**Hand-over note: visit to a farm and survey equipment dealer**

The dealer lists equipment for spraying contractors and survey crews. He wants a heavy-lift electric hexacopter as a bare carrier, under which his customers hang their own spray set, spreader or camera. He expects to sell 200 a year.

**Work**
- Carries 10 kg and hovers with it for 0.33 h (20 minutes).
- Full thrust at least twice the take-off weight, for gusts.
- Lands on rough field at up to 1.5 m/s.
- Works from -10 to 40 °C in dust, light rain and spray drift.
- Sees obstacles ahead and behind, and keeps its heading beside steel machinery, where a compass can't be trusted.

**Must fit**
- Payloads have four M5 screws on a 100 mm square, stand up to 300 mm tall, and plug into a sealed four-pole M16 socket (battery voltage, 5 A).
- Customers own 12-cell smart packs: 44.4 V, 22 Ah, 103 x 255 x 163 mm, 6.3 kg, plug on top. It must run on these, changed in the field without tools.

**Transport**
- Goes into a van standing on its own feet, through an opening 1,200 mm wide and 850 mm high.
- One person makes it ready to fly, or packs it down, without tools or loose parts.
- At most 33 kg with batteries and no payload, so that two people can lift it.

**Our side**
We are a light-metal and plastics workshop. We can't lay up carbon laminate, and our deburring trough doesn't take large plates.

**Design reasoning**

**What twenty minutes asks of the rotors**

I start with the energy, because it sets the span. Two of the customer's packs hold 2 x 22 Ah x 44.4 V = 1,954 Wh. With them the aircraft weighs 30.3 kg: 29.7 kg for the pieces as drawn, and about 0.6 kg for the leads. A third would add 6.3 kg, and 36.6 kg breaks the 33 kg limit. So it is two packs, and I plan to use 80% of them.

With payload the aircraft weighs 40.3 kg, or 395 N, which is 66 N a rotor. On 730 mm discs the ideal hover power is about 3.2 kW. Allowing for blade, motor and controller losses I reckon with 5.15 kW, and 1,563 Wh / 5.15 kW = 0.30 h, nearly two minutes short. Discs of 610 mm would be easier to stow, but ideal power rises as the diameter falls: 5.15 x 730 / 610 = 6.2 kW, or about 15 minutes. I keep 730 mm and put the rotors at radius 800. Neighbours are then also 800 apart, with 70 mm between discs.

Each rotor must give 150 N at full thrust. Six give 900 N, 2.3 times the take-off weight. That takes 5.5 N m at 4,300 rpm. A direct-drive outrunner of 120 rpm a volt needs 69 A for it, inside an 80 A controller. In the hover the torque falls to 5.5 x 66 / 150 = 2.4 N m, against the motor's rated 2.5 N m. That is under 4% in hand on a calculated torque, so it isn't shown to hold at 40 °C. There is no gearing to wear or to keep clean.

**Getting 2,330 mm through a 1,200 mm opening**

The span over the discs is 2,330 mm, so the arms must fold. I weigh three directions.

- Upward: full thrust puts 150 N x 392 mm = 59 N m on the joint and tries to open it. Over about 40 mm of joint height the latch would carry 1.5 kN in flight.
- Sideways, on an upright pin: the same moment rocks the pin in its bushes. With 0.05 mm of play over 38 mm the rotor moves 0.5 mm at each thrust reversal.
- Downward, with a level pin under the tube: thrust presses the joint faces together, and the latch carries only the arm's weight and its shock on landing.

I fold downward. The pin sits 21 mm under the tube's axis at radius 408. Folded, the hubs face outward at 408 + 21 + 95 = 524 mm, so the aircraft is about 1,050 mm across. The arms hang with 200 mm left over the floor.

The 6 mm hinge pin sees about 1.5 kN in double shear, 26 MPa. Disc springs press a bronze plate on each side of the knuckle with 1.2 kN. At a friction coefficient of 0.35 that gives 2 x 1,200 N x 0.35 x 4.65 mm = 3.9 N m against the arm's 4.8 N m. A released arm sinks instead of dropping, but it doesn't stay up by itself.

On top, a lever draws a hardened bar over the edge of a flat-pointed set screw and seats 1 mm past it. The arm's weight asks 4.8 N m / 47.5 mm = 101 N of this latch. I estimate a preload of 225 N, still to be tested. Above 225 / 101 = 2.2 g the joint faces would part, so the latch's load in a landing at 1.5 m/s has to be calculated before release. A sprung catch keeps the lever shut.

Each blade also swings on its own 6 mm shoulder screw and lies back along the arm. Washer friction holds the folded blades to their hub, but the rotor turns freely and could swing them down to the ground. So a hook-and-loop strap is glued by one end to each arm at radius 620. The way round the tube and both blades is about 355 mm, and the strap's 420 mm leave 65 mm to grip itself. In flight it is wound round the tube, 47 mm under the blades. Nothing comes off the aircraft.

**Arms without laminate**

Carbon tube is out, so the arms are drawn 7075-T6, 35 mm outside with a 1.5 mm wall. The weakest section is the 9 mm antenna hole on top at radius 190. There the moment is 150 N x 610 mm = 92 N m, which gives 94 MPa on the net section and about 280 MPa at the hole's edge. 6061 yields at about 275 MPa, 7075 at about 500 MPa. The cross bolts pass through the neutral axis, where they cost little.

The roots are sawn from an extrusion, bonded and cross-pinned on the tubes, and screwed between two laser-cut plates 44 mm apart. The plates take each arm's moment as a couple of about 2.1 kN in their own planes. They are too large for the trough, so their edges are chamfered on the mill. The sleeves and hubs are milled, because 1,200 of each a year doesn't repay a forging die.

The blades are different: 1,200 of each hand, with a twisted aerofoil. I mould them in PA6-GF30 over a brass bush, and core the thick cuff from below.

**Motor in heat and frost**

The magnet ring is steel and the bell aluminium, pressed with 0.06 mm of interference. From 20 down to -10 °C the bell shrinks 83 mm x 11e-6 x 30 = 0.03 mm more than the ring, which leaves 0.03 mm at nominal size, backed by retaining compound. The tolerances of ring and bell still have to be set within that. The bearing seats go the other way when the base is hot, so retaining compound holds those rings. Twelve channels in the bell draw air up through the windings.

**Packs, payload and legs**

On the roof, two packs of 206 by 255 mm together would cover the place of the flight controller and radio. I hang them in a box under the body. It has a front door on two captive thumb screws, and is open on top, where the plugs are. The packs slide on nylon strips. The door comes right off when they are changed, so a cord ties it to a front post. With about 100 mm free, it hangs under the opening and nearly 100 mm over the ground. The box's sides, end and door are vacuum formed in ASA, since 200 sets a year don't justify injection moulds of that size.

The payload hangs on four M5 posts pressed into the box floor. Their ends are 376 mm over the ground. The clips that hold the box to its rails reach 7 mm lower, so a payload plate that reaches under them, from 89 mm either side of the middle, needs spacers.

Upright legs beside the box would stand only about 300 mm apart under an aircraft 766 mm tall. I splay them by 20 degrees to a 688 mm track. Legs, skids and rails are 20 x 2 mm tube in 7075, with rubber sleeves on the skids.

**Leads and sensors**

A power pair and a throttle lead run inside each arm. They snake in the outer tube for over 30 mm of slack, of which the fold draws out 18 to 28 mm. Every arm has its own 80 A fuse and throttle line, so a fault stops one motor only. Two satellite antennas on opposite roots, 380 mm apart, give heading without a compass. A radar looks ahead and another behind. The flight controller stands on four soft balls: 170 g on 4 x 0.7 N/mm swings at 20 Hz, under the rotors' 48 Hz in the hover.

**Building and mending it**

Roots go on the bottom plate first, then the landing gear with the box, the distribution board and the arms. All leads to the distribution board are connected there before the top plate closes the body; the flight controller, canopy and propellers follow. To change a motor I take the case off its clamp and the controller out of the case, unplug the phase leads, and so reach the base's four screws. The canopy comes off with four screws from below.

**Check against the brief**

- Payload of 10 kg: the posts see 10 kg x 2.3 g = 226 N at full thrust, 57 N each if it hangs centred. Posts, floor, clips and rails are to be proof loaded.
- Hover of 0.33 h: missed on paper, with 0.30 h or 18.2 minutes, and no reserve beyond the 20% left in the packs. Each further kilogram costs about 0.7 minutes, and a payload that draws its full 5 A costs about 0.8. 20 minutes would take 80% x 20 / 18.2 = 88% of the packs, and 92% with that payload. Will the buyer allow that? Discs of 800 mm on arms 70 mm longer would need 5.15 x 730 / 800 = 4.7 kW, which is 0.33 h again; their blades, motors, added weight and folded size have to be worked out, and the model doesn't have them. To be flown.
- Thrust: 2.3 times take-off weight by calculation, but only 2.0 under the current limit below, with nothing in hand, so not met; the blades' thrust is to be measured under that limit, with the packs nearly empty. The 800 mm discs above would give (800 / 730)^(2/3) = 1.06 times the thrust at the same power, before their added weight, so this need asks for them too.
- Landing at 1.5 m/s: 0.5 x 40.3 x 1.5² = 45 J. I estimate that the gear takes about 80 J without a set; to be drop tested. On a rough field one skid can touch first, and what it must take alone is still to be reckoned.
- Cold and heat: the ring's fit keeps 0.03 mm at -10 °C, less the tolerances still to be set. Cold packs give less, so the hover time at -10 °C must be derived from their maker's data. The windings' heat at 40 °C is to be calculated, and motor temperature at 40 °C is to be tested.
- Dust, rain and drift: foam seals close the canopy's notches. The battery box is open on top, so a rubber hood round each battery plug lies on the pack, and its tongue stops the charging socket beside it; to be tested. The motors are open and draw drift through their windings, whose coating I must still specify.
- Obstacles and heading: sensors provided; to be tested.
- Payload interface: M5 on 100 mm, met. The M16 socket is there, but it has only 65 mm between its face and the packs, so the customers' plugs are to be tried. It has the packs' voltage behind a 5 A fuse, which leaves nothing in hand at a steady 5 A; the fuse's size must be settled for 40 °C. Height of 300 mm: met, with 369 mm under the lowest clip.
- Customer's packs, changed without tools: met at their nominal size. There is only 0.5 mm over them, so real packs are to be tried.
- Opening: about 1,050 mm wide with the blades folded upward, and at most about 780 mm high with the latch levers standing open, met.
- Packed by one person, no tools or loose parts: folding needs none, the straps hold the blades, and the cord holds the battery door to the box; to be tried.
- Mass: 30.3 kg by calculation, under 33 kg; to be weighed.

Some weak spots are left. Full throttle draws 6 x 65 = 390 A, or 195 A through each pack plug rated at 200 A, and two packs never share evenly. So I set the flight controller, to which the packs report their amperes, to hold the total to 320 A. That leaves 2.3 x (320 / 390)^(2/3) = 2.0 times the take-off weight; the sharing is to be measured. A blade strap that came unwound in flight could reach the disc, so its grip is to be tested in the downwash. No sensor reports an open latch, so the pilot must look. A switch on each latch must block the start until it is shut, but never stop a motor in flight. That need is missed: the switch's seat, its lead's way into the arm and the input that reads it have to be worked out, and the model doesn't have them. Metal arms weigh more than laminate ones would. The antenna hole and the moulded blades both need fatigue tests.

To the buyer: the latch switches must be in before I release it.

design.py (build123d, millimetres) builds the pieces and their assembly, and ends with product, the parts list, where each made piece names the folder of its shop programs. Its other words: bodies: what moves as one, the first standing still; joins: how the copies of a body hold; joints: a tree, each at 0 in the pose drawn; stops: copies that meet at the end of a range; springs: their two ends; cables: drawn only; order: each copy with the way it comes from, and how far; show: about six seconds of the product at work; carries: the load of its use; yearly: how many are made in a year; spec: the ratings, loads, sizes and flows of such a product; drives: what moves each axis; tools: tool points with their payload; balances: it walks, flies, swims or balances. Part 1 of 4:

FILE: design.py
"""Folding-arm heavy-lift hexacopter. The skids run along y, the nose is -y, arm 1 points along +x."""

import functools
import math
from collections import namedtuple

from build123d import *


# ---------------------------------------------------------------- layout
ARMS = 6
ARM_STEP = 360 // ARMS
ARM_Z = 666  # arm axes over the floor
HINGE_R = 408  # joint face of the fold, from the middle
ROTOR_R = 800
TUBE_D, TUBE_WALL = 35, 1.5
LEG_D, LEG_WALL = 20, 2
SLIP = 0.15  # play of a tube in its clamp or socket
BOND = 0.3  # play of a tube that is bonded in a moulding
PRESS = 0.03  # interference of the motor shaft
DOWEL_FIT = 0.995  # a dowel's hole, as a share of its diameter
RUN = 0.05  # play of a pivot
LEAD_IN = 0.4  # chamfer at the mouth of a seat
TRIM = 0.3  # room at a formed shell's trimmed edge
PITCH = {2.5: 0.45, 3: 0.5, 4: 0.7, 5: 0.8, 6: 1.0}
CLEAR = {2.5: 2.9, 3: 3.4, 4: 4.5, 6: 6.4}
CROSS_HOLE = 3.2  # for M3 bolts through tubes
DRAIN_D, EYELET_BORE, EYELET_D, EYELET_LIP = 5, 3.2, 8, 1  # holes where a lead enters a tube, and their rubber grommets

# ---------------------------------------------------------------- centre body
BODY_H = 44  # between the plates
BOTTOM_T, TOP_T = 3, 2
DECK_Z = ARM_Z - BODY_H / 2  # upper face of the bottom plate
BELLY_Z = DECK_Z - BOTTOM_T
ROOF_Z = ARM_Z + BODY_H / 2 + TOP_T  # upper face of the top plate
PLATE_ARM_R, PLATE_SKIRT_R = 170, 165  # the plates' edges over an arm, and under a skirt
PLATE_EDGE = 0.3  # their outlines and the access opening are chamfered on both faces
TOP_SKIRT_R, TONGUE_W, ACCESS_D = 143, 60, 90  # top plate
STANDOFF_R, STANDOFF_D, STANDOFF_THREAD, STANDOFF_EDGE = 95, 6, 8, 0.3
INSERT_R, INSERT_L, INSERT_RING = 122, 44, 39  # root insert: inner face, length, ring
INSERT_BOSS = (13, 24, 9)  # its four screw ribs: from y, to y, from z
INSERT_SCREWS = [(x, y) for x in (6, INSERT_L - 8) for y in (-19, 19)]
INSERT_BORE = TUBE_D + 0.1  # bored, for the bonded tube
ROOT_PIN_D, ROOT_PIN_L, ROOT_PIN_X = 5, 40, INSERT_L / 2  # ISO 8752 spring pin, which clocks the tube and holds it beside the bond
ROOT_PIN_WALL, ROOT_PIN_CHAMFER, ROOT_PIN_SLOT = 1, 1, 0.6
SHELL_R = INSERT_R + INSERT_L
SHELL_WALL = 1.8
SHELL_ROWS = [(0, 60, 43, 4), (18, 59.4, 42.3, 4.4), (36, 58, 41.5, 5.5), (54, 53, 40.6, 9), (72, 45, 39.7, 14.5), (90, 39.6, 38.8, 18.8), (108, 38, 37.9, 18.7)]  # x, width, height, corner
PORT_R, PORT_D = 190, 8  # antenna port on each root
RIVNUT_D, RIVNUT_BORE, RIVNUT_HEAD, RIVNUT_RIM, RIVNUT_L, RIVNUT_THREAD = 9, 7.2, 13, 1.5, 14, 6.5  # M6 rivet nut under the port
BUNG_Z, BUNG_GRIP = (15, 20.5), 0.3  # rubber bungs, sunk in the spare ports
INNER_DRAIN_R, OUTER_DRAIN_R = 310, 495

CANOPY_ARM_R, CANOPY_SKIRT_R = 167, 163  # at the rim: faces over the arms, and skirts between them
CANOPY_WALL = 2
CANOPY_DRAFT = 3
CANOPY_EDGE = 6  # radius between dome and walls
CANOPY_SPINE = [(-180, 64), (-135, 91), (-90, 104), (-45, 108), (0, 105), (45, 98), (90, 86), (135, 71), (180, 53)]  # y, height over the rim
CANOPY_CROWN = [(0, 0), (60, 2), (120, 10), (180, 34)]  # x, fall from the spine
GROOVE_R, GROOVE_DEEP, GROOVE_LANES = 8, 2, [(-101, 6.6), (0, 0), (101, 6.6)]  # x, fall from the spine
NOTCH_W = 61  # where the arms leave
NOTCH_SEAL = (BODY_H, 14, 9)  # foam beside each root insert, which the notch's edge squeezes to 6.5
SEAL_L, SEAL_W, SEAL_R = 60, 7, 165.5  # drip seals over the arms; the skirts drain at their open rim
SEAL_T, SEAL_GAP = 4, 2.7  # foam seals, free and squeezed
RIM_Z = DECK_Z + TRIM
NOTCH_H = ROOF_Z + SEAL_GAP - RIM_Z
BLOCK_W, BLOCK_L, BLOCK_H, BLOCK_X = 14, 12, 10, 24  # bonded in the front and rear skirts
BLOCK_Y = CANOPY_SKIRT_R - CANOPY_WALL - BLOCK_L / 2
HEATSET_D, HEATSET_L = 4, 4

BOARD_D, BOARD_T, BOARD_POST, BOARD_POST_FLATS = 140, 2, 10, 5.5  # distribution board
BOARD_HOLES = [(-52, -30), (52, -30), (-52, 30), (52, 30)]
BOARD_Z = DECK_Z + BOARD_POST
FEED_R, FEED_GAP, FEED_H = 56, 7.2, 4  # pins of the arms' XT60 sockets
PACK_PADS, PACK_HOLE = [(-21, -25), (-7, -25), (7, -25), (21, -25)], 5.3  # M5 terminals for the ring lugs of the packs' 8 AWG pairs
SOCKET_R, ARM_SOCKET, RADAR_SOCKETS, PACK_SOCKETS = 65, 16, (44, 224), (265, 285)  # signal sockets round the rim, at these angles
SWITCH_SOCKET, PAYLOAD_SOCKET, PUCK_SOCKET = 87, 101, 275
PEG_R, PEG_D = 64.5, 3  # the peg of the payload's Micro-Fit socket
PILOT_SOCKETS, RADIO_SOCKET = [(-12, 29), (12, 29)], (-35, 8)  # upright sockets
GROMMETS = [(-22, -108), (22, -108), (14, 118)]
OUTLET_AT, OUTLET_D, OUTLET_FRONT, OUTLET_BACK, OUTLET_FLANGE, OUTLET_NUT = (-14, 118), 16, 11.5, 7.5, (19, 2.5), (18, 2)  # M16 x 1 panel socket for the payload
GROMMET_HOLE, GROMMET_BORE, GROMMET_OD, GROMMET_LIP, GROMMET_BARB = 20, 17, 23, 1.5, 0.5
TRAY_W, TRAY_T, MOUNT_AT, MOUNT_D, MOUNT_H = 104, 2, 42, 15, 15  # flight controller's tray
MOUNT_NECK, MOUNT_BARB, MOUNT_WALL = 8, 0.8, 1.5  # hollow damper balls; on four, the tray's 170 g swing at 20 Hz, under the rotors' 48 Hz in the hover
TRAY_Z = ROOF_Z + MOUNT_H
PILOT = (56, 94, 22)  # flight controller
PILOT_SCREWS = [(x, y) for x in (-22, 22) for y in (-40, 40)]
MODULE, MODULE_X, MODULE_SCREW_Y = (42, 66, 16), 92, 27  # radio and RTK receiver
UNIT_SOCKET_STEP, UNIT_SOCKET_DEEP = 12, 3

# ---------------------------------------------------------------- fold and latch (x from the joint face, z from the tube's axis)
SLEEVE_D, SLEEVE_L, SLEEVE_STOP, SLEEVE_WAY = 38.5, 50, 8, 23  # outside, length, tube's shoulder, cable way
WAY_ROUND = 2  # both mouths of the cable way, over which the leads slide
CROSS_X = 38  # cross bolts
CORNER = 4.2  # milled inside corners
RIB_W, RIB_Z, RIB_FROM = 14, -25.5, 30  # pinch lugs
PINCH_X, PINCH_Z, SPOTFACE = (35, 45), -22, 6
SLIT_W, SAW_D, SAW_Z = 1.5, 32, -32  # the slit runs out as the saw leaves it
PIN_Z, PIN_D, BUSH_D, BUSH_L, BUSH_SINK = -21, 6, 8, 6, 0.5
KNUCKLE_R, KNUCKLE_ROOM, RELIEF_Z, GUSSET_X = 5.5, 5.8, -14, 14
FORK_W, FORK_BACK, SIDE_PLAY = 30, 10, 0.1
SHOE_R, SHOE_T = 5.3, 1  # a friction plate on each side of the knuckle; their 3.5 to 4.5 N m brake the arm's 4.8 and hold it folded
CHEEK_Y = RIB_W / 2 + SHOE_T  # the far cheek's inner face
PRESSER_L, DISC_D, DISC_T, DISCS_L = 7.5, 12.5, 0.7, 3  # DIN 2093 disc springs, two by two, 3.4 free, press the plates with 1.2 kN through a sleeve
HINGE_HEAD_Y, HINGE_SHOULDER = -CHEEK_Y - PRESSER_L - DISCS_L, 28
HINGE_SEAT_Y = HINGE_HEAD_Y + HINGE_SHOULDER  # the shoulder seats inside the far cheek
FOLD = 90  # downward, so that thrust presses the joint faces together
LUG_W, LUG_R = 8, 4.2  # latch lugs and catch
LEVER_AT, BAR_X, CATCH_AT = (-4, 26.5), 20, (61, 27)
LEVER_PIN_D, CATCH_PIN_D = 4, 3
SETTER_D, SETTER_L, SETTER_OUT, SETTER_SPOT_X = 4, 10, 0.8, 7  # set screw in the tooth, set while the arm is folded
SETTER_FLAT, OVER_CENTRE, LATCH_BITE = 2.5, 1, 0.02  # the greased bar rides over the upper edge of its ISO 4026 flat point, draws the joint faces together and seats on the flat
SETTER_TIP, SETTER_Z = BAR_X - LEVER_PIN_D / 2 + LATCH_BITE, LEVER_AT[1] + OVER_CENTRE - SETTER_FLAT / 2
LEVER_W, CHANNEL_W, WEB_Z = 16, 8.4, 31
LEVER_TAIL, LEVER_TIP = (-10.5, 35.5), (71, 33)
LEVER_EYE, CHEEK_END, WAIST_Z = 4.5, 24, 27
KEEPER_TIP, KEEPER_Z = 61.5, (21, 23.2)  # the nose that the catch hooks under
CATCH_EYE, CATCH_HOOK, CATCH_PLAY, CATCH_TAIL, CATCH_TAB, CATCH_LIFT = 3.4, 1.3, 0.4, 52, (84, 24), 18
CATCH_RAMP, RAMP_H, CATCH_SADDLE = 60, 2, 25  # lead-in of hook and nose, in degrees from level; the catch's back
SPRING_X, SPRING_D, SPRING_WIRE, SPRING_FREE, SPRING_COILS = 67.2, 5, 0.7, 14, 7  # 15 N fitted, 4 N at the tab
SPRING_Z, SPRING_SEAT, SPRING_POCKET = 21.5, 1, 5.4
SPRING_L = WEB_Z + SPRING_SEAT - SPRING_Z
_tail = Vector(*LEVER_TAIL) - Vector(*LEVER_AT)
LEVER_OPEN = round(180 + math.degrees(math.asin((LEVER_AT[1] - SLEEVE_D / 2) / _tail.length) - math.atan2(_tail.Y, _tail.X)), 1)  # its tail meets the sleeve

# ---------------------------------------------------------------- pod (x from the rotor's axis, z from the tube's axis)
CLAMP_X = (-42, 33)
POD_RIB_W, POD_RIB_FROM, POD_SLIT = 16, -27, 2
POD_CROSS_X, POD_PINCH_X = -10.5, (-14, 8)
BAND_X, BAND_Z, BAND_RUN_OUT = (-26, 19), (-5, 10), 6  # the flat band on each side, round the cross bolt
RAIL_Y, RAIL_TOP, RAIL_END = (11, 20), 25.5, 25.5  # the two rails that the case straddles
RAIL_RELIEF = 0.2  # under the case's end wall, so that the case seats on the rails' tops alone
WAY_X, WAY_L, WAY_W = -28, 24, 15  # cable slot through tube and clamp
CASE_X, CASE_W, CASE_Z, CASE_CORNER = (-70, 33), 48, (19.5, 40), 4
RAIL_STEP_Z = CASE_Z[0] - RAIL_RELIEF
CASE_WALL, CASE_LEDGE, POCKET_CORNER = 4, 1.5, 3.2
CASE_SCREW_X, CASE_SCREW_Z = (-32, 16), 22.5
HOOD_L, HOOD_Z, HOOD_EDGE, HOOD_GROOVE, HOOD_GROOVES = 22, 47, 2, (3, 1), (-12, 0, 12)
HOOD_ROOF = 3
PHASE_X, PHASE_Y, PHASE_SLOT, PHASE_EDGE = 26, (-6, 0, 6), (19, 6), 0.5  # the stator's sleeved 12 AWG leads and their bullet plugs pass the deck
ESC_Z, ESC_END, CAPACITOR_D = 27, 14, 13
ESC_SCREWS, ESC_SCREW_SINK = [(x, y) for x in (-34, 0) for y in (-14, 14)], 2.7
BULLET_X, BULLET_Z, BULLET_D, BULLET_BLOCK = -3, 23.5, 4, (10, 19, 6.7)  # the phases' sockets, under the controller
GAITER_Z, GAITER_PLAY, GAITER_STEP = 14, 0.6, (7, 4)  # the controller's moulded boot, which grips its leads and lines the cable slot
FOOT_X, FOOT_W, FOOT_T = (-28, 22), 26, 2
FOOT_SCREWS = [(-22.5, -4.5), (17, 4.5)]
LENS_D, LENS_L, LENS_NOSE, LENS_BUTTON, LENS_FLUTES = 36.5, 20, 25, 16, 12
LENS_GROOVE = (1.6, 0.7)  # round the button: wide, deep
LAMP_SINK, LENS_BORE = 6, 28.6
LENS_CORNER = 2  # inside radii, over half the wall
LENS_SPIGOT = LAMP_SINK - SEAL_GAP
LENS_TAB_W, LENS_TAB_L, LENS_TAB_T = 18, 30, 4
LENS_SCREWS = [(-4.6, -21.8), (4.6, -21.8)]
LAMP_D, LAMP_T, LAMP_LEAD = 34.6, 1.6, 8
TUBE_END = CLAMP_X[1] - LAMP_SINK - LAMP_T

BASE_Z, BASE_D, BASE_SEAT, BASE_H = CASE_Z[1], 44, 4.5, 19.5  # motor base
BASE_SCREW_R, BASE_WAIST = 16, 20
SHAFT_D, BEARING_D, BEARING_W = 12, 24, 6  # 6901 bearings
BEARING_SEAT_D = BEARING_D - 0.01  # K7, with retaining compound, which holds the rings when the base is hot
BEARING_Z = (BASE_Z + 2.5, BASE_Z + BASE_H - BEARING_W)
STATOR_D, STATOR_BORE, STATOR_H, SLOTS, COIL_H = 78, 40, 16, 36, 2.1
MAGNETS, MAGNET_T, AIR_GAP = 42, 2, 0.5
MOTOR_D, YOKE_Z = 87, (42, 64.5)
YOKE_BORE = STATOR_D + 2 * (AIR_GAP + MAGNET_T)
YOKE_PRESS, REGISTER_L, REGISTER_LEAD = 0.06, 3, 0.7  # the yoke is pressed onto the bell's register with retaining compound: interference, length, lead-in
REGISTER_D, REGISTER_Z = YOKE_BORE + YOKE_PRESS, YOKE_Z[1] - REGISTER_L
COIL_WAY = (21.5, 38.5)  # radii of the ring groove under the bell, which clears the coils' ends
BELL_TOP, BELL_DISH, BELL_DISH_D, BELL_EDGE = 68.5, 0.5, 78, 1
FAN_CHANNELS, FAN_W, FAN_R, FAN_TOP = 12, 12, 28, 66.8  # the bell's fan draws air up through the windings and throws it out over the yoke
BELL_UNDER, BELL_BOSS_D, BELL_NOSE_D, BELL_NOSE = 63.1, 36, 15.4, 0.8
SPIGOT_D, SPIGOT_H, SPIGOT_ROOT = 16, 2.5, 0.5  # the shaft's head
CLIP_GROOVE_D, CLIP_GROOVE_W, CLIP_T, SHAFT_TAIL, SHAFT_EDGE = 11.5, 1.1, 1, 1.1, 0.3  # DIN 471 12 x 1
HUB_Z = BELL_TOP - BELL_DISH
HUB_W, HUB_FOOT, HUB_PLATE, PILLAR_L, PILLAR_CORNER = 22, 2, 7, 45, 2
HUB_BORE = 10
HUB_SCREWS = [(x, y) for x in (-5.5, 5.5) for y in (-13, 13)]
PIVOT_R, PIVOT_D, PIVOT_THREAD = 33, 6, 5
PIVOT_SHOULDER, PIVOT_SINK, BLADE_PLAY = 15, 1, 0.2  # the shoulder seats in the hub's plate
FRICTION_BORE, FRICTION_CORD, FRICTION_GAP = 9, 2, 1.55  # the O-ring that presses on each blade's upper washer
ROOT_W, ROOT_T, ROOT_L, ROOT_DRAFT = 20, 8, 33, 1.5  # the blade's eye and cuff
ROOT_BEVEL = (4, 0.6)  # the cuff runs out into the neck: long, deep
EYE_BUSH = (PIVOT_D + 0.2, 11.5)  # moulded in: bore, outside
CORE_PLAN = [(0, 6.9), (36, 6.9), (47, 12), (61, 13), (61, -16), (47, -15), (36, -6.9), (0, -6.9)]  # cuff and neck are cored from below
CORE_SKIN, CORE_RIB, CORE_RIB_Y, CORE_BOSS_D, CORE_CORNER, CORE_DRAFT = 3.3, 3.1, 2.75, 14, 0.8, 1  # a skin on two rims and two ribs: 32 MPa at full thrust
WASHER_D, WASHER_T = 16, 1
PIVOT_Z = HUB_Z + HUB_FOOT + HUB_PLATE - PIVOT_SINK
BLADE_Z = HUB_Z + HUB_FOOT + HUB_PLATE + WASHER_T + ROOT_T / 2
CAP_Z, CAP_T = BLADE_Z + ROOT_T / 2 + WASHER_T + BLADE_PLAY, 8
CAP_RECESS, CAP_BORE = (17.5, 48, 4), (10, 4.3)
STRAP_R, STRAP_D, STRAP_W = 620, 45, 20  # the blades' strap, 420 x 1.5, as it is wound round the outer tube in flight; folded, it goes round tube and blades
# blade rows: span from the pivot, leading edge y and z, trailing edge y and z, thickness, and how far the aerofoil is filled out toward the cuff's section
BLADE_ROWS = [(29, 9.3, 0, -9.3, 0, 7.4, 1), (36, 10.5, 0, -11, 0, 7.4, 1), (47, 16, 2, -21, -5, 6.6, 0.4), (62, 19.5, 4.4, -33, -12, 4.4, 0), (97, 20, 4.8, -32, -9.5, 4.4, 0), (142, 20, 5, -29, -7, 4.2, 0),
              (187, 19.5, 5.3, -25, -4.3, 3.6, 0), (247, 18.5, 5.8, -19.5, -1.2, 2.9, 0), (307, 16.5, 6.2, -14, 1.6, 2.2, 0), (325, 13, 6.2, -12, 2.6, 1.9, 0), (332, 4, 5.2, -10, 3.2, 1.6, 0)]
BLADE_CAMBER, BLADE_EDGE = 0.053, 1.2  # for 150 N and 5.5 N m at 4,300 rpm
_corner = Vector(HUB_W / 2 - PILLAR_CORNER, PIVOT_R - PILLAR_L / 2 + PILLAR_CORNER)
BLADE_FOLD = round(90 + math.degrees(math.acos((ROOT_W / 2 + PILLAR_CORNER) / _corner.length) - math.atan2(_corner.X, _corner.Y)), 1)  # the cuff meets the pillar

# ---------------------------------------------------------------- antennas
RING_D, RING_W, RING_LUG, RING_SLIT, RING_CORNER = 39.5, 9, 10, 2, 1.6
MAST_R, MAST_D, MAST_WALL, MAST_FOOT, MAST_TOP, MAST_BOSS_Z = 286, 6, 1.3, TUBE_D / 2, 92, 26
SLEEVING, SLEEVING_OUT = (2.7, 3.3, 12), 3  # lines the way from the mast into the tube: bore, outside, length
PUCK_D, PUCK_Z = 50, (85, 100)
ROD_R = {0: 520, 3: 331}  # arm: where its radio antenna is clamped
ROD_TILT = (0, 13)
ROD_Z, ROD_BOSS_Z, ROD_LUG_Z, ROD_STEM, ROD_D, ROD_L = 26, 31, -31, 32, 8, 122
ROD_STUD, ROD_STUD_L, ROD_NUT = 6, 13.5, (10, 3)  # the stud passes through the clamp; an ISO 4035 nut sets the rod's tilt
STUB_D, STUB_Z = 19, (21.6, 74)  # RTK antennas
STUB_ARMS, MAST_ARM = (2, 5), 4

# ---------------------------------------------------------------- landing gear (s runs up a leg from the skid's axis)
SKID_X, SKID_L, SPLAY, LEG_Y = 344, 648, 20, 72
BOOT_D, BOOT_L, BOOT_GRIP, PLUG_HEAD = 32, 155, 0.6, 3
SKID_Z = BOOT_D / 2
LEG_S = (BELLY_Z - SKID_Z) / math.cos(math.radians(SPLAY))  # where the leg's axis meets the bottom plate
LEG_TOP_X = SKID_X - LEG_S * math.sin(math.radians(SPLAY))
TEE_D, TEE_CORNER, TEE_BLOCK, TEE_L, TEE_FLOOR = 24, 6, 19, 44, 17
TEE_PINCH, TEE_CROSS = 13.5, 34
SOCKET_BASE, SOCKET_T, SOCKET_L, SOCKET_CROSS, SOCKET_WAY = (35, 36), 12, 45, 30, 12
SOCKET_SCREWS = [(x, y) for x in (-11, 11) for y in (-13.5, 13.5)]
RAIL_Z = 389
RAIL_S = (RAIL_Z - SKID_Z) / math.cos(math.radians(SPLAY))
RAIL_X = SKID_X - RAIL_S * math.sin(math.radians(SPLAY))
CLIP_W, CLIP_WALL, CLIP_SCREW, CLIP_FOOT, CLIP_GAP, CLIP_PLAY, CLIP_FIN = 6, 3, 14, 7, 0.3, 0.3, (3, 20)
BRACE_S, BRACE_L, BRACE_H, SHEET_T = (203, 121), 184, 48, 2  # right and left
BRACE_BARS, BRACE_BAR_W, BRACE_WINDOW, BRACE_SLOT = (-20, 0, 20), 7, (47, 34), 22
RADAR_S, RADAR, RADAR_FINS, RADAR_FOOT = 326, (50, 44, 50), 5, 3  # across, deep, high
RADAR_PLATE, RADAR_CLIPS, RADAR_SCREW = (52, 60), (-13, 13), 21
RADAR_HOLE_S = RADAR_S - 55  # the lead enters the leg
GLAND_AT, GLAND_L = (-16, -25, 10), 10

# ---------------------------------------------------------------- battery box
BOX_Z = RAIL_Z + LEG_D / 2
BOX_X, BOX_Y, BOX_TOP, PANEL_T = 120, 137.5, 584, 2.5  # inner faces of the sides and ends
SIDE_L, SIDE_SCREW_Y, SIDE_SCREW_Z = 255, 120, (413, 576)
DIP, DIP_Z, DIP_DEEP, DIP_CORNER, DIP_SLOPE, DIP_EDGE = (184, 120), 495, 11.5, 22, 30, 2.5  # the sunk panel in each side
END_OUTLINE = [(127, 392), (133, 440), (133, 560), (127, 594)]  # x, z
END_DEEP, END_CORNER, END_DRAFT, END_EDGE = 12, 9, 5, 4
FLUTE, FLUTE_STEP, FLUTE_DEEP = (42, 118), 82, 6.5
POST, END_SCREW_Z = (10, 25), (428, 560)
GRIP, GRIP_Z, GRIP_H = (80, 12), 577, 5  # the lip by which the door is pulled off
KNOB_D, KNOB_H, KNOB_KNURLS = 16, 3.5, 24  # the door's two thumb screws
DOOR_SCREW_D, DOOR_WAIST, DOOR_SCREW_L = 4, (2.8, 9), 16  # wound through the door's own thread, they stay captive on their waists
DOOR_INSERT_D, DOOR_INSERT_L, DOOR_INSERT_SINK = 6, 8, DOOR_WAIST[1] - PANEL_T  # steel threads in the posts
FLANGE_L, FLANGE_H, BEND_R, BOX_CLIP_X = 200, 22, 2, 92
FLOOR_SLOT, FLOOR_SLOTS = (14, 76), 7
CLINCH_HOLE = 4.2  # M3 self-clinching nuts in the floor's flanges
HARDPOINT_STEP, HARDPOINT_D, HARDPOINT_L, HARDPOINT_HEAD, HARDPOINT_THREAD = 100, 7.1, 25, (8.2, 0.8), 10  # four blind M5 standoffs for the payload, down past the rails
PAD = (170, 12, 5)  # the end pads clamp the packs, 1.5 each, once the door is shut; the side pads only cushion
RUNNER, RUNNER_X = (236, 12, 2), (-70, -14, 14, 70)  # nylon strips, on which the packs slide over the screws' heads; a fifth lines the bar
TAPE_T = 1  # foam tape under each strip, which lets the nylon grow and shrink on the aluminium
PACK, PACK_GRIP = (103, 255, 163), (70, 20, 14)  # 12 cells, 22 Ah
PACK_X = (PACK[0] + TRIM) / 2
PACK_Z = BOX_Z + SHEET_T + TAPE_T + RUNNER[2]
BAR_H = 11  # hold-down bar; its strip lies 0.5 over the packs
PLUG, PLUG_AT, PLUG_SINK, PLUG_GRIP = (34, 18, 26), (30, -108), 8, 0.05
PLUG_HOOD, CHARGER_X = (4, 5), 2 * (PACK_X - PLUG_AT[0])  # the hood's rim and height; from a plug to the charging socket beside it
CORD_D, CORD_HOLE, CORD_X, CORD_Y, CORD_Z = 2, 2.5, 20, BOX_Y - 5, 410  # the door's cord, knotted outside a front post and outside the door
GAUGE, GAUGE_X, GAUGE_Z = (19, 46, 48), 113, 510

UP, DOWN, ALONG = (Align.CENTER, Align.CENTER, Align.MIN), (Align.CENTER, Align.CENTER, Align.MAX), (Align.MIN, Align.CENTER, Align.CENTER)
X, Y, Z = Vector(1, 0, 0), Vector(0, 1, 0), Vector(0, 0, 1)
SIDES = (-1, 1)

# ---------------------------------------------------------------- hole tables, in each piece's own coordinates
Drilled = namedtuple("Drilled", "at along d depth kind", defaults=["drill"])  # kind: drill, ream, tap (through), blind (tapped), flat (counterbore)


def across(x, z, span, d, kind="drill"):
    """A hole along y, through what is span wide."""
    return Drilled((x, -span / 2, z), Y, d, span, kind)


def pinch(x, z, width):
    """Clearance through the near lug, M3 through the far one."""
    return [Drilled((x, -width / 2, z), Y, CLEAR[3], width / 2), Drilled((x, 0, z), Y, 3, width / 2 + 1, "tap")]


def sleeve_holes(way):
    spotfaces = [Drilled((way * x, -SLEEVE_D / 2, PINCH_Z), Y, SPOTFACE, (SLEEVE_D - RIB_W) / 2, "flat") for x in PINCH_X]
    return [across(way * CROSS_X, 0, SLEEVE_D, CROSS_HOLE), *spotfaces, *(hole for x in PINCH_X for hole in pinch(way * x, PINCH_Z, RIB_W))]


INNER_SLEEVE_HOLES = [*sleeve_holes(-1), across(*LEVER_AT, LUG_W, LEVER_PIN_D + RUN, "ream"),
                      Drilled((0, -FORK_W / 2, PIN_Z), Y, BUSH_D + RUN, FORK_W / 2 - CHEEK_Y, "ream"), Drilled((0, CHEEK_Y, PIN_Z), Y, PIN_D, HINGE_SEAT_Y - CHEEK_Y, "flat"),
                      Drilled((0, HINGE_SEAT_Y, PIN_Z), Y, 5, FORK_W / 2 - HINGE_SEAT_Y, "tap")]
OUTER_SLEEVE_HOLES = [*sleeve_holes(1), across(0, PIN_Z, RIB_W, BUSH_D, "ream")]
TOOTH_HOLES = [Drilled((1, 0, SETTER_Z), X, CLEAR[SETTER_D], SETTER_SPOT_X - 1, "flat"), Drilled((SETTER_SPOT_X, 0, SETTER_Z), X, SETTER_D, SETTER_TIP - SETTER_SPOT_X, "tap")]
LEVER_HOLES = [across(*LEVER_AT, LEVER_W, LEVER_PIN_D * DOWEL_FIT, "ream"), across(BAR_X, LEVER_AT[1], LEVER_W, LEVER_PIN_D * DOWEL_FIT, "ream"),
               across(*CATCH_AT, LEVER_W, CATCH_PIN_D * DOWEL_FIT, "ream"), Drilled((SPRING_X, 0, WEB_Z), Z, SPRING_POCKET, SPRING_SEAT, "flat")]
CATCH_HOLES = [across(*CATCH_AT, LUG_W, CATCH_PIN_D + RUN, "ream"), Drilled((SPRING_X, 0, CATCH_AT[1]), -Z, SPRING_POCKET, CATCH_AT[1] - SPRING_Z, "flat")]
INSERT_HOLES = [across(ROOT_PIN_X, 0, INSERT_RING, ROOT_PIN_D), *(Drilled((x, y, side * BODY_H / 2), -side * Z, 4, 9, "blind") for x, y in INSERT_SCREWS for side in SIDES)]
SHELL_HOLES = [Drilled((PORT_R - SHELL_R, 0, SHELL_ROWS[0][2] / 2), -Z, PORT_D, 6)]
INNER_TUBE_HOLES = [across(HINGE_R - CROSS_X - INSERT_R, 0, TUBE_D, CROSS_HOLE), Drilled((PORT_R - INSERT_R, 0, TUBE_D / 2), -Z, RIVNUT_D, 4),
                    Drilled((INNER_DRAIN_R - INSERT_R, 0, -TUBE_D / 2), Z, DRAIN_D, 3), across(ROOT_PIN_X, 0, TUBE_D, ROOT_PIN_D)]
MAST_TUBE_HOLES = [*INNER_TUBE_HOLES, Drilled((MAST_R - INSERT_R, 0, TUBE_D / 2), -Z, MAST_D - 2 * MAST_WALL, 3)]
OUTER_R = HINGE_R + SLEEVE_STOP  # the outer tube's inner end
OUTER_TUBE_HOLES = [across(CROSS_X - SLEEVE_STOP, 0, TUBE_D, CROSS_HOLE), across(ROTOR_R + POD_CROSS_X - OUTER_R, 0, TUBE_D, CROSS_HOLE),
                    Drilled((OUTER_DRAIN_R - OUTER_R, 0, -TUBE_D / 2), Z, DRAIN_D, 3)]
POD_CLAMP_HOLES = [across(POD_CROSS_X, 0, 2 * RAIL_Y[1], CROSS_HOLE), *(hole for x in POD_PINCH_X for hole in pinch(x, PINCH_Z, POD_RIB_W)),
                   *(Drilled((x, side * RAIL_Y[1], CASE_SCREW_Z), -side * Y, 3, RAIL_Y[1] - RAIL_Y[0], "tap") for x in CASE_SCREW_X for side in SIDES),
                   *(Drilled((x, y, RIB_Z), Z, 2.5, 5, "blind") for x, y in FOOT_SCREWS), *(Drilled((CLAMP_X[1], y, z), -X, 2.5, 7, "blind") for y, z in LENS_SCREWS)]
BASE_SCREWS = [(side * BASE_SCREW_R * math.sqrt(0.5), way * BASE_SCREW_R * math.sqrt(0.5)) for side in SIDES for way in SIDES]
CEILING_Z, SINK_D = CASE_Z[1] - CASE_WALL, 2.24 * 4
CASE_HOLES = [*(Drilled((x, y, CEILING_Z), Z, CLEAR[4], CASE_WALL) for x, y in BASE_SCREWS), *(Drilled((x, y, CEILING_Z), Z, 2.5, CASE_WALL, "tap") for x, y in ESC_SCREWS),
              *(Drilled((x, side * CASE_W / 2, CASE_SCREW_Z), -side * Y, CLEAR[3], CASE_WALL + 0.5) for x in CASE_SCREW_X for side in SIDES)]
BASE_HOLES = [Drilled((x, y, BASE_Z), Z, 4, 7.5, "blind") for x, y in BASE_SCREWS]
BOSS_Z = BASE_Z + BASE_H + BELL_NOSE
BELL_HOLES = [Drilled((x, y, HUB_Z), -Z, 3, HUB_Z - BOSS_Z, "tap") for x, y in HUB_SCREWS]
HUB_HOLES = [*(Drilled((x, y, CAP_Z), -Z, CLEAR[3], CAP_Z - HUB_Z) for x, y in HUB_SCREWS), Drilled((0, 0, CAP_Z), -Z, HUB_BORE, CAP_Z - HUB_Z),
             *(Drilled((0, side * PIVOT_R, PIVOT_Z + PIVOT_SINK), -Z, PIVOT_D + RUN, PIVOT_SINK, "flat") for side in SIDES),
             *(Drilled((0, side * PIVOT_R, PIVOT_Z), -Z, PIVOT_THREAD, HUB_PLATE - PIVOT_SINK, "tap") for side in SIDES)]
CAP_FLOOR, CAP_SEAT = CAP_Z + CAP_T - CAP_RECESS[2], CAP_Z + CAP_T - CAP_BORE[1]
CAP_HOLES = [*(Drilled((0, side * PIVOT_R, CAP_Z + CAP_T), -Z, *CAP_BORE, "flat") for side in SIDES), *(Drilled((0, side * PIVOT_R, CAP_SEAT), -Z, PIVOT_D + 2 * RUN, CAP_SEAT - CAP_Z) for side in SIDES),
             *(Drilled((0, side * PIVOT_R, CAP_Z), Z, FRICTION_BORE + 2 * FRICTION_CORD + 0.5, FRICTION_GAP - BLADE_PLAY, "flat") for side in SIDES),
             *(Drilled((x, y, CAP_FLOOR), -Z, CLEAR[3], CAP_FLOOR - CAP_Z) for x, y in HUB_SCREWS), Drilled((0, 0, CAP_FLOOR), -Z, HUB_BORE, CAP_FLOOR - CAP_Z)]
ROD_PINCH_Z, MAST_PINCH_Z = ROD_LUG_Z + 4.5, RIB_Z + 2.5
ROD_CLAMP_HOLES = [*pinch(0, ROD_PINCH_Z, RING_LUG), Drilled((RING_W / 2, 0, ROD_Z), -X, CLEAR[ROD_STUD], RING_W)]
MAST_CLAMP_HOLES = [*pinch(0, MAST_PINCH_Z, RING_LUG), Drilled((0, 0, MAST_BOSS_Z), -Z, MAST_D + RUN, MAST_BOSS_Z - MAST_FOOT + 1)]
LEG_L = LEG_S - SOCKET_T - 1 - TEE_FLOOR
LEG_HOLES = [Drilled((-LEG_D / 2, 0, TEE_CROSS - TEE_FLOOR), X, CROSS_HOLE, LEG_D), across(0, RAIL_S - TEE_FLOOR, LEG_D, CROSS_HOLE), across(0, LEG_S - SOCKET_CROSS - TEE_FLOOR, LEG_D, CROSS_HOLE),
             Drilled((0, LEG_D / 2, RADAR_HOLE_S - TEE_FLOOR), -Y, DRAIN_D, 3)]
RAIL_L = 2 * (RAIL_X - TEE_FLOOR)
RAIL_HOLES = [Drilled((side * (RAIL_X - TEE_CROSS), 0, LEG_D / 2), -Z, CROSS_HOLE, LEG_D) for side in SIDES]
SKID_TEE_HOLES = [Drilled((TEE_D / 2, 0, z), -X, CROSS_HOLE, TEE_D) for z in (TEE_PINCH, TEE_CROSS)]
RAIL_TEE_HOLES = [Drilled((TEE_D / 2, 0, 0), -X, CROSS_HOLE, TEE_D), across(0, TEE_CROSS, TEE_D, CROSS_HOLE)]
SOCKET_FACE = Plane.XY.rotated((0, SPLAY, 0))  # the socket's z is the leg's axis; this face bears on the plate
SOCKET_HOLES = [across(0, -SOCKET_CROSS, TEE_D, CROSS_HOLE),
                *(Drilled(tuple(SOCKET_FACE.from_local_coords((x, y, 0))), -SOCKET_FACE.z_dir, 4, *((10, "tap") if x > 0 else (8.5, "blind"))) for x, y in SOCKET_SCREWS)]
CLIP_HOLES = [Drilled((0, side * CLIP_SCREW, LEG_D / 2 - CLIP_GAP), -Z, 3, CLIP_FOOT, "tap") for side in SIDES]
POST_Z = BOX_Z + SHEET_T
POST_SCREW_Y = SIDE_SCREW_Y - (BOX_Y - POST[1] / 2)
POST_HOLES = [*(Drilled((POST[0] / 2, POST_SCREW_Y, z - POST_Z), -X, 3, POST[0], "tap") for z in SIDE_SCREW_Z), *(Drilled((0, POST[1] / 2, z - POST_Z), -Y, 3, 7, "blind") for z in END_SCREW_Z),
              Drilled((POST[0] / 2, CORD_Y - BOX_Y + POST[1] / 2, CORD_Z - POST_Z), -X, CORD_HOLE, POST[0]),
              Drilled((0, POST_SCREW_Y, 0), Z, 3, 7, "blind"), Drilled((0, POST[1] / 2, DIP_Z - POST_Z), -Y, DOOR_INSERT_D, DOOR_INSERT_SINK + DOOR_INSERT_L + 1.5, "blind")]
BAR_HOLES = [Drilled((side * BOX_X, 0, 0), -side * X, 3, 7, "blind") for side in SIDES]
SIDE_HOLES = [Drilled((y, z - DIP_Z, PANEL_T), -Z, CLEAR[3] + 0.4, PANEL_T) for y in (-SIDE_SCREW_Y, 0, SIDE_SCREW_Y) for z in SIDE_SCREW_Z]
END_HOLES = [Drilled((side * (BOX_X - POST[0] / 2), z - DIP_Z, PANEL_T), -Z, CLEAR[3] + 0.4, PANEL_T) for side in SIDES for z in END_SCREW_Z]
DOOR_HOLES = [Drilled((side * (BOX_X - POST[0] / 2), 0, PANEL_T), -Z, DOOR_SCREW_D, PANEL_T, "tap") for side in SIDES]
FLANGE_HOLES = [Drilled((side * BOX_X, 0, SIDE_SCREW_Z[0] - BOX_Z), -side * X, CLINCH_HOLE, SHEET_T) for side in SIDES]
BLOCK_HOLES = [Drilled((0, 0, 0), Z, HEATSET_D, BLOCK_H)]


# ---------------------------------------------------------------- helpers
def aim(at, way):
    """A place at a point, with its z along way."""
    return Location(Plane(at, z_dir=way))


def sink(holes):
    """Cuts a hole table into the piece that is being built."""
    for hole in holes:
        with Locations(aim(hole.at, hole.along)):
            Cylinder(hole.d / 2, hole.depth, align=UP, mode=Mode.SUBTRACT)
            if hole.kind == "blind":  # the core hole runs on under the thread
                Cylinder((hole.d - PITCH[hole.d]) / 2, hole.depth + 2 * PITCH[hole.d], align=UP, mode=Mode.SUBTRACT)


def seat(at, way, d, depth):
    """Cuts a round seat with its lead-in into the piece that is being built."""
    with Locations(aim(at, way)):
        Cylinder(d / 2, depth, align=UP, mode=Mode.SUBTRACT)
        Cone(d / 2 + LEAD_IN, d / 2, LEAD_IN, align=UP, mode=Mode.SUBTRACT)


def nearest(sketch, *points):
    return [sketch.vertices().sort_by_distance((x, y, 0))[0] for x, y in points]


def turned(point, about, angle):
    p = (Vector(*point) - Vector(*about)).rotate(Axis.Z, angle) + Vector(*about)
    return p.X, p.Y


def polar(r, angle):
    return turned((r, 0), (0, 0), angle)


def ribbed_ring(d, ribs, corner):
    """A disc with ribs (width, z of the tip) above and below, blended in."""
    with BuildSketch() as section:
        Circle(d / 2)
        for width, tip in ribs:
            with Locations((0, tip / 2)):
                Rectangle(width, abs(tip))
        roots = [(side * width / 2, math.copysign(math.sqrt(d * d - width * width) / 2, tip)) for width, tip in ribs for side in SIDES]
        fillet(nearest(section, *roots), corner)
    return section.sketch


def twelve_sides(arm_r, skirt_r):
    """The body's plan: six faces square to the arms, and six between them."""
    with BuildSketch() as plan:
        RegularPolygon(arm_r, ARMS, major_radius=False, rotation=ARM_STEP / 2)
        RegularPolygon(skirt_r, ARMS, major_radius=False, mode=Mode.INTERSECT)
    return plan.sketch


def tube(d, wall, length, holes=(), start=0, way=X):
    with BuildPart() as piece:
        with BuildSketch(Plane(way * start, z_dir=way)):
            Circle(d / 2)
            Circle(d / 2 - wall, mode=Mode.SUBTRACT)
        extrude(amount=length)
        sink(holes)
    return piece.part


# ---------------------------------------------------------------- centre body
ROOT_SCREWS = [turned((INSERT_R + x, y), (0, 0), k * ARM_STEP) for k in range(ARMS) for x, y in INSERT_SCREWS]
STANDOFFS = [polar(STANDOFF_R, (k + 0.5) * ARM_STEP) for k in range(ARMS)]
LEG_TOPS = [(side * LEG_TOP_X, way * LEG_Y) for side in (1, -1) for way in (-side, side)]
LEG_SCREWS = [(cx + x, cy + y) for cx, cy in LEG_TOPS for x, y in SOCKET_SCREWS]
BLOCKS = [(side * BLOCK_X, way * BLOCK_Y) for way in SIDES for side in SIDES]
MOUNTS = [(side * MOUNT_AT, way * MOUNT_AT) for way in SIDES for side in SIDES]
MODULE_SCREWS = [(side * MODULE_X, way * MODULE_SCREW_Y) for side in SIDES for way in SIDES]


def make_bottom_plate():
    with BuildPart() as plate:
        with BuildSketch() as plan:
            add(twelve_sides(PLATE_ARM_R, PLATE_SKIRT_R))
            fillet(plan.vertices(), 8)
            for spots, d in ((ROOT_SCREWS + LEG_SCREWS, CLEAR[4]), (STANDOFFS + BOARD_HOLES + BLOCKS, CLEAR[3]), (LEG_TOPS, SOCKET_WAY), (GROMMETS, GROMMET_HOLE), ([OUTLET_AT], OUTLET_D + 0.2)):
                with Locations(*spots):
                    Circle(d / 2, mode=Mode.SUBTRACT)
        extrude(amount=BOTTOM_T)
        chamfer([edge for face in plate.faces().filter_by(Plane.XY) for edge in face.outer_wire().edges()], PLATE_EDGE)
    return plate.part


def make_top_plate():
    with BuildPart() as plate:
        with BuildSketch() as plan:
            RegularPolygon(TOP_SKIRT_R, ARMS, major_radius=False)  # clears the canopy's blocks
            with PolarLocations(0, ARMS):
                Rectangle(PLATE_ARM_R, TONGUE_W, align=(Align.MIN, Align.CENTER))
            fillet(plan.vertices(), 3)
            Circle(ACCESS_D / 2, mode=Mode.SUBTRACT)
            for spots, d in ((ROOT_SCREWS, CLEAR[4]), (MOUNTS, MOUNT_NECK), (STANDOFFS + MODULE_SCREWS, CLEAR[3])):
                with Locations(*spots):
                    Circle(d / 2, mode=Mode.SUBTRACT)
        extrude(amount=TOP_T)
        rims = [wire for face in plate.faces().filter_by(Plane.XY) for wire in (face.outer_wire(), face.inner_wires().sort_by(SortBy.LENGTH)[-1])]
        chamfer([edge for rim in rims for edge in rim.edges()], PLATE_EDGE)
    return plate.part


def make_standoff():
    with BuildPart() as post:
        Cylinder(STANDOFF_D / 2, BODY_H, align=UP)
        chamfer(post.edges().filter_by(GeomType.CIRCLE), STANDOFF_EDGE)
        sink([Drilled((0, 0, 0), Z, 3, STANDOFF_THREAD, "blind"), Drilled((0, 0, BODY_H), -Z, 3, STANDOFF_THREAD, "blind")])
    return post.part


def root_insert_section(bore):
    y0, y1, z0 = INSERT_BOSS
    with BuildSketch() as section:
        Circle(INSERT_RING / 2)
        with GridLocations(y0 + y1, z0 + BODY_H / 2, 2, 2):
            Rectangle(y1 - y0, BODY_H / 2 - z0)
        fillet([v for v in section.vertices() if abs(v.Y) > 1], 1)
        Circle(bore / 2, mode=Mode.SUBTRACT)
    return section.sketch


def make_root_insert():
    with BuildPart() as insert:
        extrude(Plane.YZ * root_insert_section(INSERT_BORE), amount=INSERT_L, dir=X)
        seat((INSERT_L, 0, 0), -X, INSERT_BORE, INSERT_L)
        sink(INSERT_HOLES)
    return insert.part


def root_body(rows):
    with BuildPart() as body:
        for x, width, height, corner in rows:
            with BuildSketch(Plane.YZ.offset(x)):
                RectangleRounded(width, height, corner)
        loft()
    return body.part


def root_room():
    """What the root shell encloses: a funnel that ends in the bonded neck."""
    neck, tip = SHELL_ROWS[-2][0], SHELL_ROWS[-1][0]
    rows = [(x, width - 2 * SHELL_WALL, height - 2 * SHELL_WALL, corner - SHELL_WALL) for x, width, height, corner in SHELL_ROWS[:-2]]
    with BuildPart() as room:
        add(root_body([*rows, (neck, TUBE_D + 1.4, TUBE_D + 0.8, TUBE_D / 2 - 0.1)]))
        with Locations(aim((neck, 0, 0), X)):
            Cone(TUBE_D / 2 + BOND, (TUBE_D + BOND) / 2 - 0.02, tip - neck, align=UP)
    return room.part


def make_root_shell():
    with BuildPart() as shell:
        add(root_body(SHELL_ROWS))
        add(root_room(), mode=Mode.SUBTRACT)
        sink(SHELL_HOLES)
    return shell.part


INNER_TUBE_L, OUTER_TUBE_L = HINGE_R - SLEEVE_STOP - INSERT_R, ROTOR_R + TUBE_END - OUTER_R


def make_inner_tube():
    return tube(TUBE_D, TUBE_WALL, INNER_TUBE_L, INNER_TUBE_HOLES)


def make_mast_arm_tube():
    return tube(TUBE_D, TUBE_WALL, INNER_TUBE_L, MAST_TUBE_HOLES)


def make_outer_tube():
    with BuildPart() as piece:
        add(tube(TUBE_D, TUBE_WALL, OUTER_TUBE_L, OUTER_TUBE_HOLES))
        with BuildSketch():
            with Locations((ROTOR_R + WAY_X - OUTER_R, 0)):
                SlotOverall(WAY_L, WAY_W)
        extrude(amount=TUBE_D, mode=Mode.SUBTRACT)
    return piece.part


def set_in(points, inset):
    """Points of a curve, moved under it by inset."""
    curve = Edge.make_spline([Vector(*p) for p in points], parameters=list(range(len(points))))
    slopes = [curve.tangent_at(Vector(*p)) for p in points]
    return [(x, z - inset / abs(t.X)) for (x, z), t in zip(points, slopes)]

@functools.cache
def canopy_body(inset, below):
    """The plain canopy, set in by inset: twelve walls under a cambered dome, running on so far below the rim."""
    grow = below * math.tan(math.radians(CANOPY_DRAFT)) - inset
    crown = set_in([(-x, -fall) for x, fall in CANOPY_CROWN[:0:-1]] + [(x, -fall) for x, fall in CANOPY_CROWN], inset)
    with BuildPart() as dome:
        for y, height in set_in(CANOPY_SPINE, inset):
            with BuildSketch(Plane.XZ.offset(-y)):
                with BuildLine():
                    Spline([(x, height + z + inset) for x, z in crown])
                    Polyline((crown[0][0], height + crown[0][1] + inset), (crown[0][0], -20), (crown[-1][0], -20), (crown[-1][0], height + crown[-1][1] + inset))
                make_face()
        loft()
    with BuildPart() as body:
        extrude(Pos(0, 0, -below) * twelve_sides(CANOPY_ARM_R + grow, CANOPY_SKIRT_R + grow), amount=130, taper=CANOPY_DRAFT)
        add(dome.part, mode=Mode.INTERSECT)
        fillet(body.faces().filter_by(GeomType.PLANE, reverse=True).sort_by(SortBy.AREA)[-1].edges(), CANOPY_EDGE - inset)
    return body.part


@functools.cache
def grooved_canopy(inset, below=0):
    """With the spine and shoulder grooves, and an upright one on each skirt."""
    stand_off = GROOVE_R - GROOVE_DEEP  # of each groove's centre line from the skin
    with BuildPart() as body:
        add(canopy_body(inset, below))
        for x, fall in GROOVE_LANES:
            with BuildLine(Plane.YZ.offset(x)) as lane:
                Spline([(y, height - fall) for y, height in set_in(CANOPY_SPINE, -stand_off)])
            with BuildSketch(Plane(lane.line @ 0, z_dir=lane.line % 0)):
                Circle(GROOVE_R + inset)
            sweep(path=lane.line, mode=Mode.SUBTRACT)
        with PolarLocations(CANOPY_SKIRT_R + stand_off, ARMS, ARM_STEP / 2), Locations(Rot(0, -CANOPY_DRAFT, 0)):
            Cylinder(GROOVE_R + inset, 260, mode=Mode.SUBTRACT)
    return body.part


def make_canopy():
    with BuildPart() as canopy:
        add(grooved_canopy(0))
        add(grooved_canopy(CANOPY_WALL), mode=Mode.SUBTRACT)
        with PolarLocations(CANOPY_ARM_R, ARMS):
            Box(24, NOTCH_W, 2 * NOTCH_H, mode=Mode.SUBTRACT)
    return canopy.part


def make_canopy_block():
    lean = BLOCK_H * math.tan(math.radians(CANOPY_DRAFT))
    with BuildPart() as block:
        with BuildSketch(Plane.YZ):
            Polygon((-BLOCK_L / 2, 0), (BLOCK_L / 2, 0), (BLOCK_L / 2 - lean, BLOCK_H), (-BLOCK_L / 2, BLOCK_H), align=None)
        extrude(amount=BLOCK_W / 2, both=True)
        sink(BLOCK_HOLES)
    return block.part


def foam_strip(length, width, thickness):
    with BuildPart() as strip:
        with BuildSketch():
            RectangleRounded(length, width, 1.5)
        extrude(amount=thickness)
    return strip.part


def make_canopy_seal():
    return foam_strip(SEAL_L, SEAL_W, SEAL_T)


def make_notch_seal():
    return foam_strip(*NOTCH_SEAL)


def make_controller_tray():
    with BuildPart() as tray:
        with BuildSketch():
            RectangleRounded(TRAY_W, TRAY_W, 10)
            RectangleRounded(30, 64, 6, mode=Mode.SUBTRACT)
            for spots, d in ((MOUNTS, MOUNT_NECK), (PILOT_SCREWS, CLEAR[3])):
                with Locations(*spots):
                    Circle(d / 2, mode=Mode.SUBTRACT)
        extrude(amount=TRAY_T)
    return tray.part


def make_distribution_board():
    with BuildPart() as board:
        with BuildSketch():
            Circle(BOARD_D / 2)
            with Locations(*BOARD_HOLES):
                Circle(CROSS_HOLE / 2, mode=Mode.SUBTRACT)
            with Locations(polar(PEG_R, PAYLOAD_SOCKET)):
                Circle(PEG_D / 2, mode=Mode.SUBTRACT)
        extrude(amount=BOARD_T)
    return board.part


# ---------------------------------------------------------------- fold and latch
RAMP_L = RAMP_H / math.tan(math.radians(CATCH_RAMP))


def sleeve_cuts(way):
    """Cable way and slit of a sleeve that runs from the joint face toward way."""
    with BuildPart() as cuts:
        with BuildSketch():
            Rectangle(SLEEVE_STOP, SLEEVE_WAY / 2 + WAY_ROUND, align=(Align.MIN if way > 0 else Align.MAX, Align.MIN))
            with Locations((way * SLEEVE_STOP / 2, SLEEVE_WAY / 2)):
                RectangleRounded(SLEEVE_STOP, 3 * WAY_ROUND, WAY_ROUND, align=(Align.CENTER, Align.MIN), mode=Mode.SUBTRACT)
        revolve(axis=Axis.X)
        with BuildSketch(Plane.XZ):
            with Locations((way * SLEEVE_L, SAW_Z)):
                SlotCenterToCenter(2 * (SLEEVE_L - RIB_FROM), SAW_D)
        extrude(amount=SLIT_W / 2, both=True)
    return cuts.part


def make_inner_sleeve():
    r, low, back = SLEEVE_D / 2, PIN_Z - KNUCKLE_R, LEVER_AT[0] - LUG_R
    lug = (LUG_W, LEVER_AT[1] + LUG_R)
    with BuildPart() as sleeve:
        extrude(Plane.YZ.offset(-SLEEVE_L) * ribbed_ring(SLEEVE_D, [(RIB_W, low)], CORNER), amount=SLEEVE_L, dir=X)
        extrude(Plane.YZ * ribbed_ring(SLEEVE_D, [(FORK_W, low)], CORNER), amount=FORK_BACK, dir=-X)
        extrude(Plane.YZ * ribbed_ring(SLEEVE_D, [lug], CORNER), amount=back, dir=X)
        with Locations((0, 0, PIN_Z)):
            Box(KNUCKLE_R, FORK_W, 2 * KNUCKLE_R, align=ALONG)
        with BuildSketch(Plane.XZ) as side:
            Polygon((-SLEEVE_L, RIB_Z), (-RIB_FROM, RIB_Z), (-RIB_FROM, -r), (-FORK_BACK, -r), (-FORK_BACK, low), (0, low), (0, LEVER_AT[1]), (back, LEVER_AT[1]), (back, r + 1), (-SLEEVE_L, r + 1), align=None)
            fillet(nearest(side, (-RIB_FROM, -r), (-FORK_BACK, -r)), CORNER)
            with Locations((0, PIN_Z)):
                Circle(KNUCKLE_R)
            with Locations(LEVER_AT):
                Circle(LUG_R)
        extrude(amount=r + 1, both=True, mode=Mode.INTERSECT)
        with BuildSketch(Plane.YZ.offset(-KNUCKLE_ROOM)):  # the fork's slot; its back is the folded stop
            with Locations((-SIDE_PLAY, RELIEF_Z)):
                RectangleRounded(2 * (CHEEK_Y + SIDE_PLAY), 20, 1.6, align=(Align.CENTER, Align.MAX))
        extrude(amount=3 * KNUCKLE_R, mode=Mode.SUBTRACT)
        seat((-SLEEVE_L, 0, 0), X, TUBE_D + SLIP, SLEEVE_L - SLEEVE_STOP)
        add(sleeve_cuts(-1), mode=Mode.SUBTRACT)
        sink(INNER_SLEEVE_HOLES)
    return sleeve.part


def make_outer_sleeve():
    r, heel = SLEEVE_D / 2, PIN_Z - KNUCKLE_ROOM
    reach = SETTER_TIP - SETTER_OUT - LEVER_AT[0]  # the tooth's face is curved about the lever's pin
    root, middle, crest = (turned((LEVER_AT[0] + reach, LEVER_AT[1]), LEVER_AT, angle) for angle in (-6, 0, 4))
    with BuildPart() as sleeve:
        extrude(Plane.YZ * ribbed_ring(SLEEVE_D, [(RIB_W, heel), (LUG_W, WEB_Z)], CORNER), amount=SLEEVE_L, dir=X)
        with Locations((-KNUCKLE_R, 0, PIN_Z)):
            Box(KNUCKLE_R, RIB_W, 2 * KNUCKLE_R, align=ALONG)
        with Locations((SLEEVE_L, 0, sum(KEEPER_Z) / 2)):
            Box(KEEPER_TIP - SLEEVE_L, LUG_W, KEEPER_Z[1] - KEEPER_Z[0], align=ALONG)
        with BuildSketch(Plane.XZ) as side:
            with BuildLine():
                Polyline(crest, (crest[0] - 2.5, WEB_Z), (8, WEB_Z), (2, r + 3), (0, r + 2), (0, PIN_Z - KNUCKLE_R), (2, heel), (KNUCKLE_ROOM, heel), (GUSSET_X, -r), (RIB_FROM, -r), (RIB_FROM, RIB_Z),
                         (KEEPER_TIP, RIB_Z), (KEEPER_TIP, KEEPER_Z[1] - RAMP_H), (KEEPER_TIP - RAMP_L, KEEPER_Z[1]), (SLEEVE_L - 1, KEEPER_Z[1]), (SLEEVE_L - 5, r), (root[0], r), root)
                ThreePointArc(root, middle, crest)
            make_face()
            fillet(nearest(side, (GUSSET_X, -r), (RIB_FROM, -r), (SLEEVE_L - 5, r), (root[0], r)), CORNER)
            with Locations((0, PIN_Z)):
                Circle(KNUCKLE_R)
        extrude(amount=r + 1, both=True, mode=Mode.INTERSECT)
        with BuildSketch(Plane.YZ):  # room for the fork
            with Locations(*[(way * (RIB_W / 2 + 10), RELIEF_Z) for way in SIDES]):
                RectangleRounded(20, 20, 1.6, align=(Align.CENTER, Align.MAX))
        extrude(amount=KNUCKLE_ROOM, mode=Mode.SUBTRACT)
        seat((SLEEVE_L, 0, 0), -X, TUBE_D + SLIP, SLEEVE_L - SLEEVE_STOP)
        add(sleeve_cuts(1), mode=Mode.SUBTRACT)
        sink(OUTER_SLEEVE_HOLES + TOOTH_HOLES)
    return sleeve.part


def make_friction_plate():
    with BuildPart() as plate:
        with BuildSketch():
            Circle(SHOE_R)
            Rectangle(KNUCKLE_ROOM - SIDE_PLAY, 2 * SHOE_R, align=(Align.MAX, Align.CENTER))  # its square back stands against the slot's, so that it can't turn
            Circle((PIN_D + SLIP) / 2, mode=Mode.SUBTRACT)
        extrude(amount=SHOE_T)
    return plate.part


def make_latch_lever():
    low, ear = LEVER_AT[1] - LEVER_EYE, CATCH_AT[1] - 4
    waist = [(CHEEK_END + 4, WAIST_Z), (CATCH_AT[0] - 7, WAIST_Z)]
    rounds = [(LEVER_AT[0] - LEVER_EYE + 0.8, low), (CHEEK_END, low), (CATCH_AT[0] - 3.5, ear), (CATCH_AT[0] + 3.5, ear)]
    with BuildPart() as lever:
        with BuildSketch(Plane.XZ) as side:
            Polygon(LEVER_TAIL, *rounds[:2], *waist, *rounds[2:], (LEVER_TIP[0], WEB_Z - 1), LEVER_TIP, align=None)
            fillet(nearest(side, rounds[0]), LEVER_EYE)
            fillet(nearest(side, *rounds[1:], *waist), CORNER)
        extrude(amount=LEVER_W / 2, both=True)
        with Locations((0, 0, WEB_Z)):
            Box(200, CHANNEL_W, 20, align=DOWN, mode=Mode.SUBTRACT)
        sink(LEVER_HOLES)
    return lever.part


def make_safety_catch():
    (x, z), (tab_x, tab_z) = CATCH_AT, CATCH_TAB
    hook, jaw = KEEPER_TIP - CATCH_HOOK, KEEPER_Z[0] - CATCH_PLAY
    chin = jaw - 0.4 - RAMP_H
    stop = [turned((LEVER_TIP[0], height), CATCH_AT, -CATCH_LIFT) for height in (WEB_Z, LEVER_TIP[1] + 0.5)]  # meets the lever's tip
    seat = [(x + CATCH_EYE - 0.1, CATCH_SADDLE), (stop[0][0] - 0.2, CATCH_SADDLE)]
    throat = [(KEEPER_TIP + 1.4, z - CATCH_EYE), (KEEPER_TIP + 1.4, jaw)]
    with BuildPart() as catch:
        with BuildSketch(Plane.XZ) as side:
            Polygon((CATCH_TAIL, WEB_Z), (CATCH_TAIL, z + 1.2), (x - 3, z - 1.6), (x - 1.2, z - CATCH_EYE + 0.2), (x, z - CATCH_EYE), *throat, (hook, jaw), (hook, chin + RAMP_H), (hook + RAMP_L, chin), (x + 3.5, chin),
                    (SPRING_X + 3.5, jaw - 0.6), (tab_x - 10, jaw + 1.7), (tab_x - 6, jaw), (tab_x, tab_z - 1.8), (tab_x, tab_z), (tab_x - 5, tab_z - 1), (stop[1][0] + 1.8, stop[1][1]), *stop[::-1], *seat[::-1],
                    (seat[0][0], z + 1.2), (x + 1.2, z + CATCH_EYE - 0.2), (x - 3.5, z + CATCH_EYE - 0.2), (CATCH_TAIL + 3, WEB_Z), align=None)
            fillet(nearest(side, *throat, *seat), 1.05)
            fillet(nearest(side, (tab_x - 10, jaw + 1.7), (tab_x - 5, tab_z - 1)), 3)
        extrude(amount=LUG_W / 2, both=True)
        sink(CATCH_HOLES)
    return catch.part


def make_catch_spring():
    return tube(SPRING_D, SPRING_WIRE, SPRING_L, way=Z)
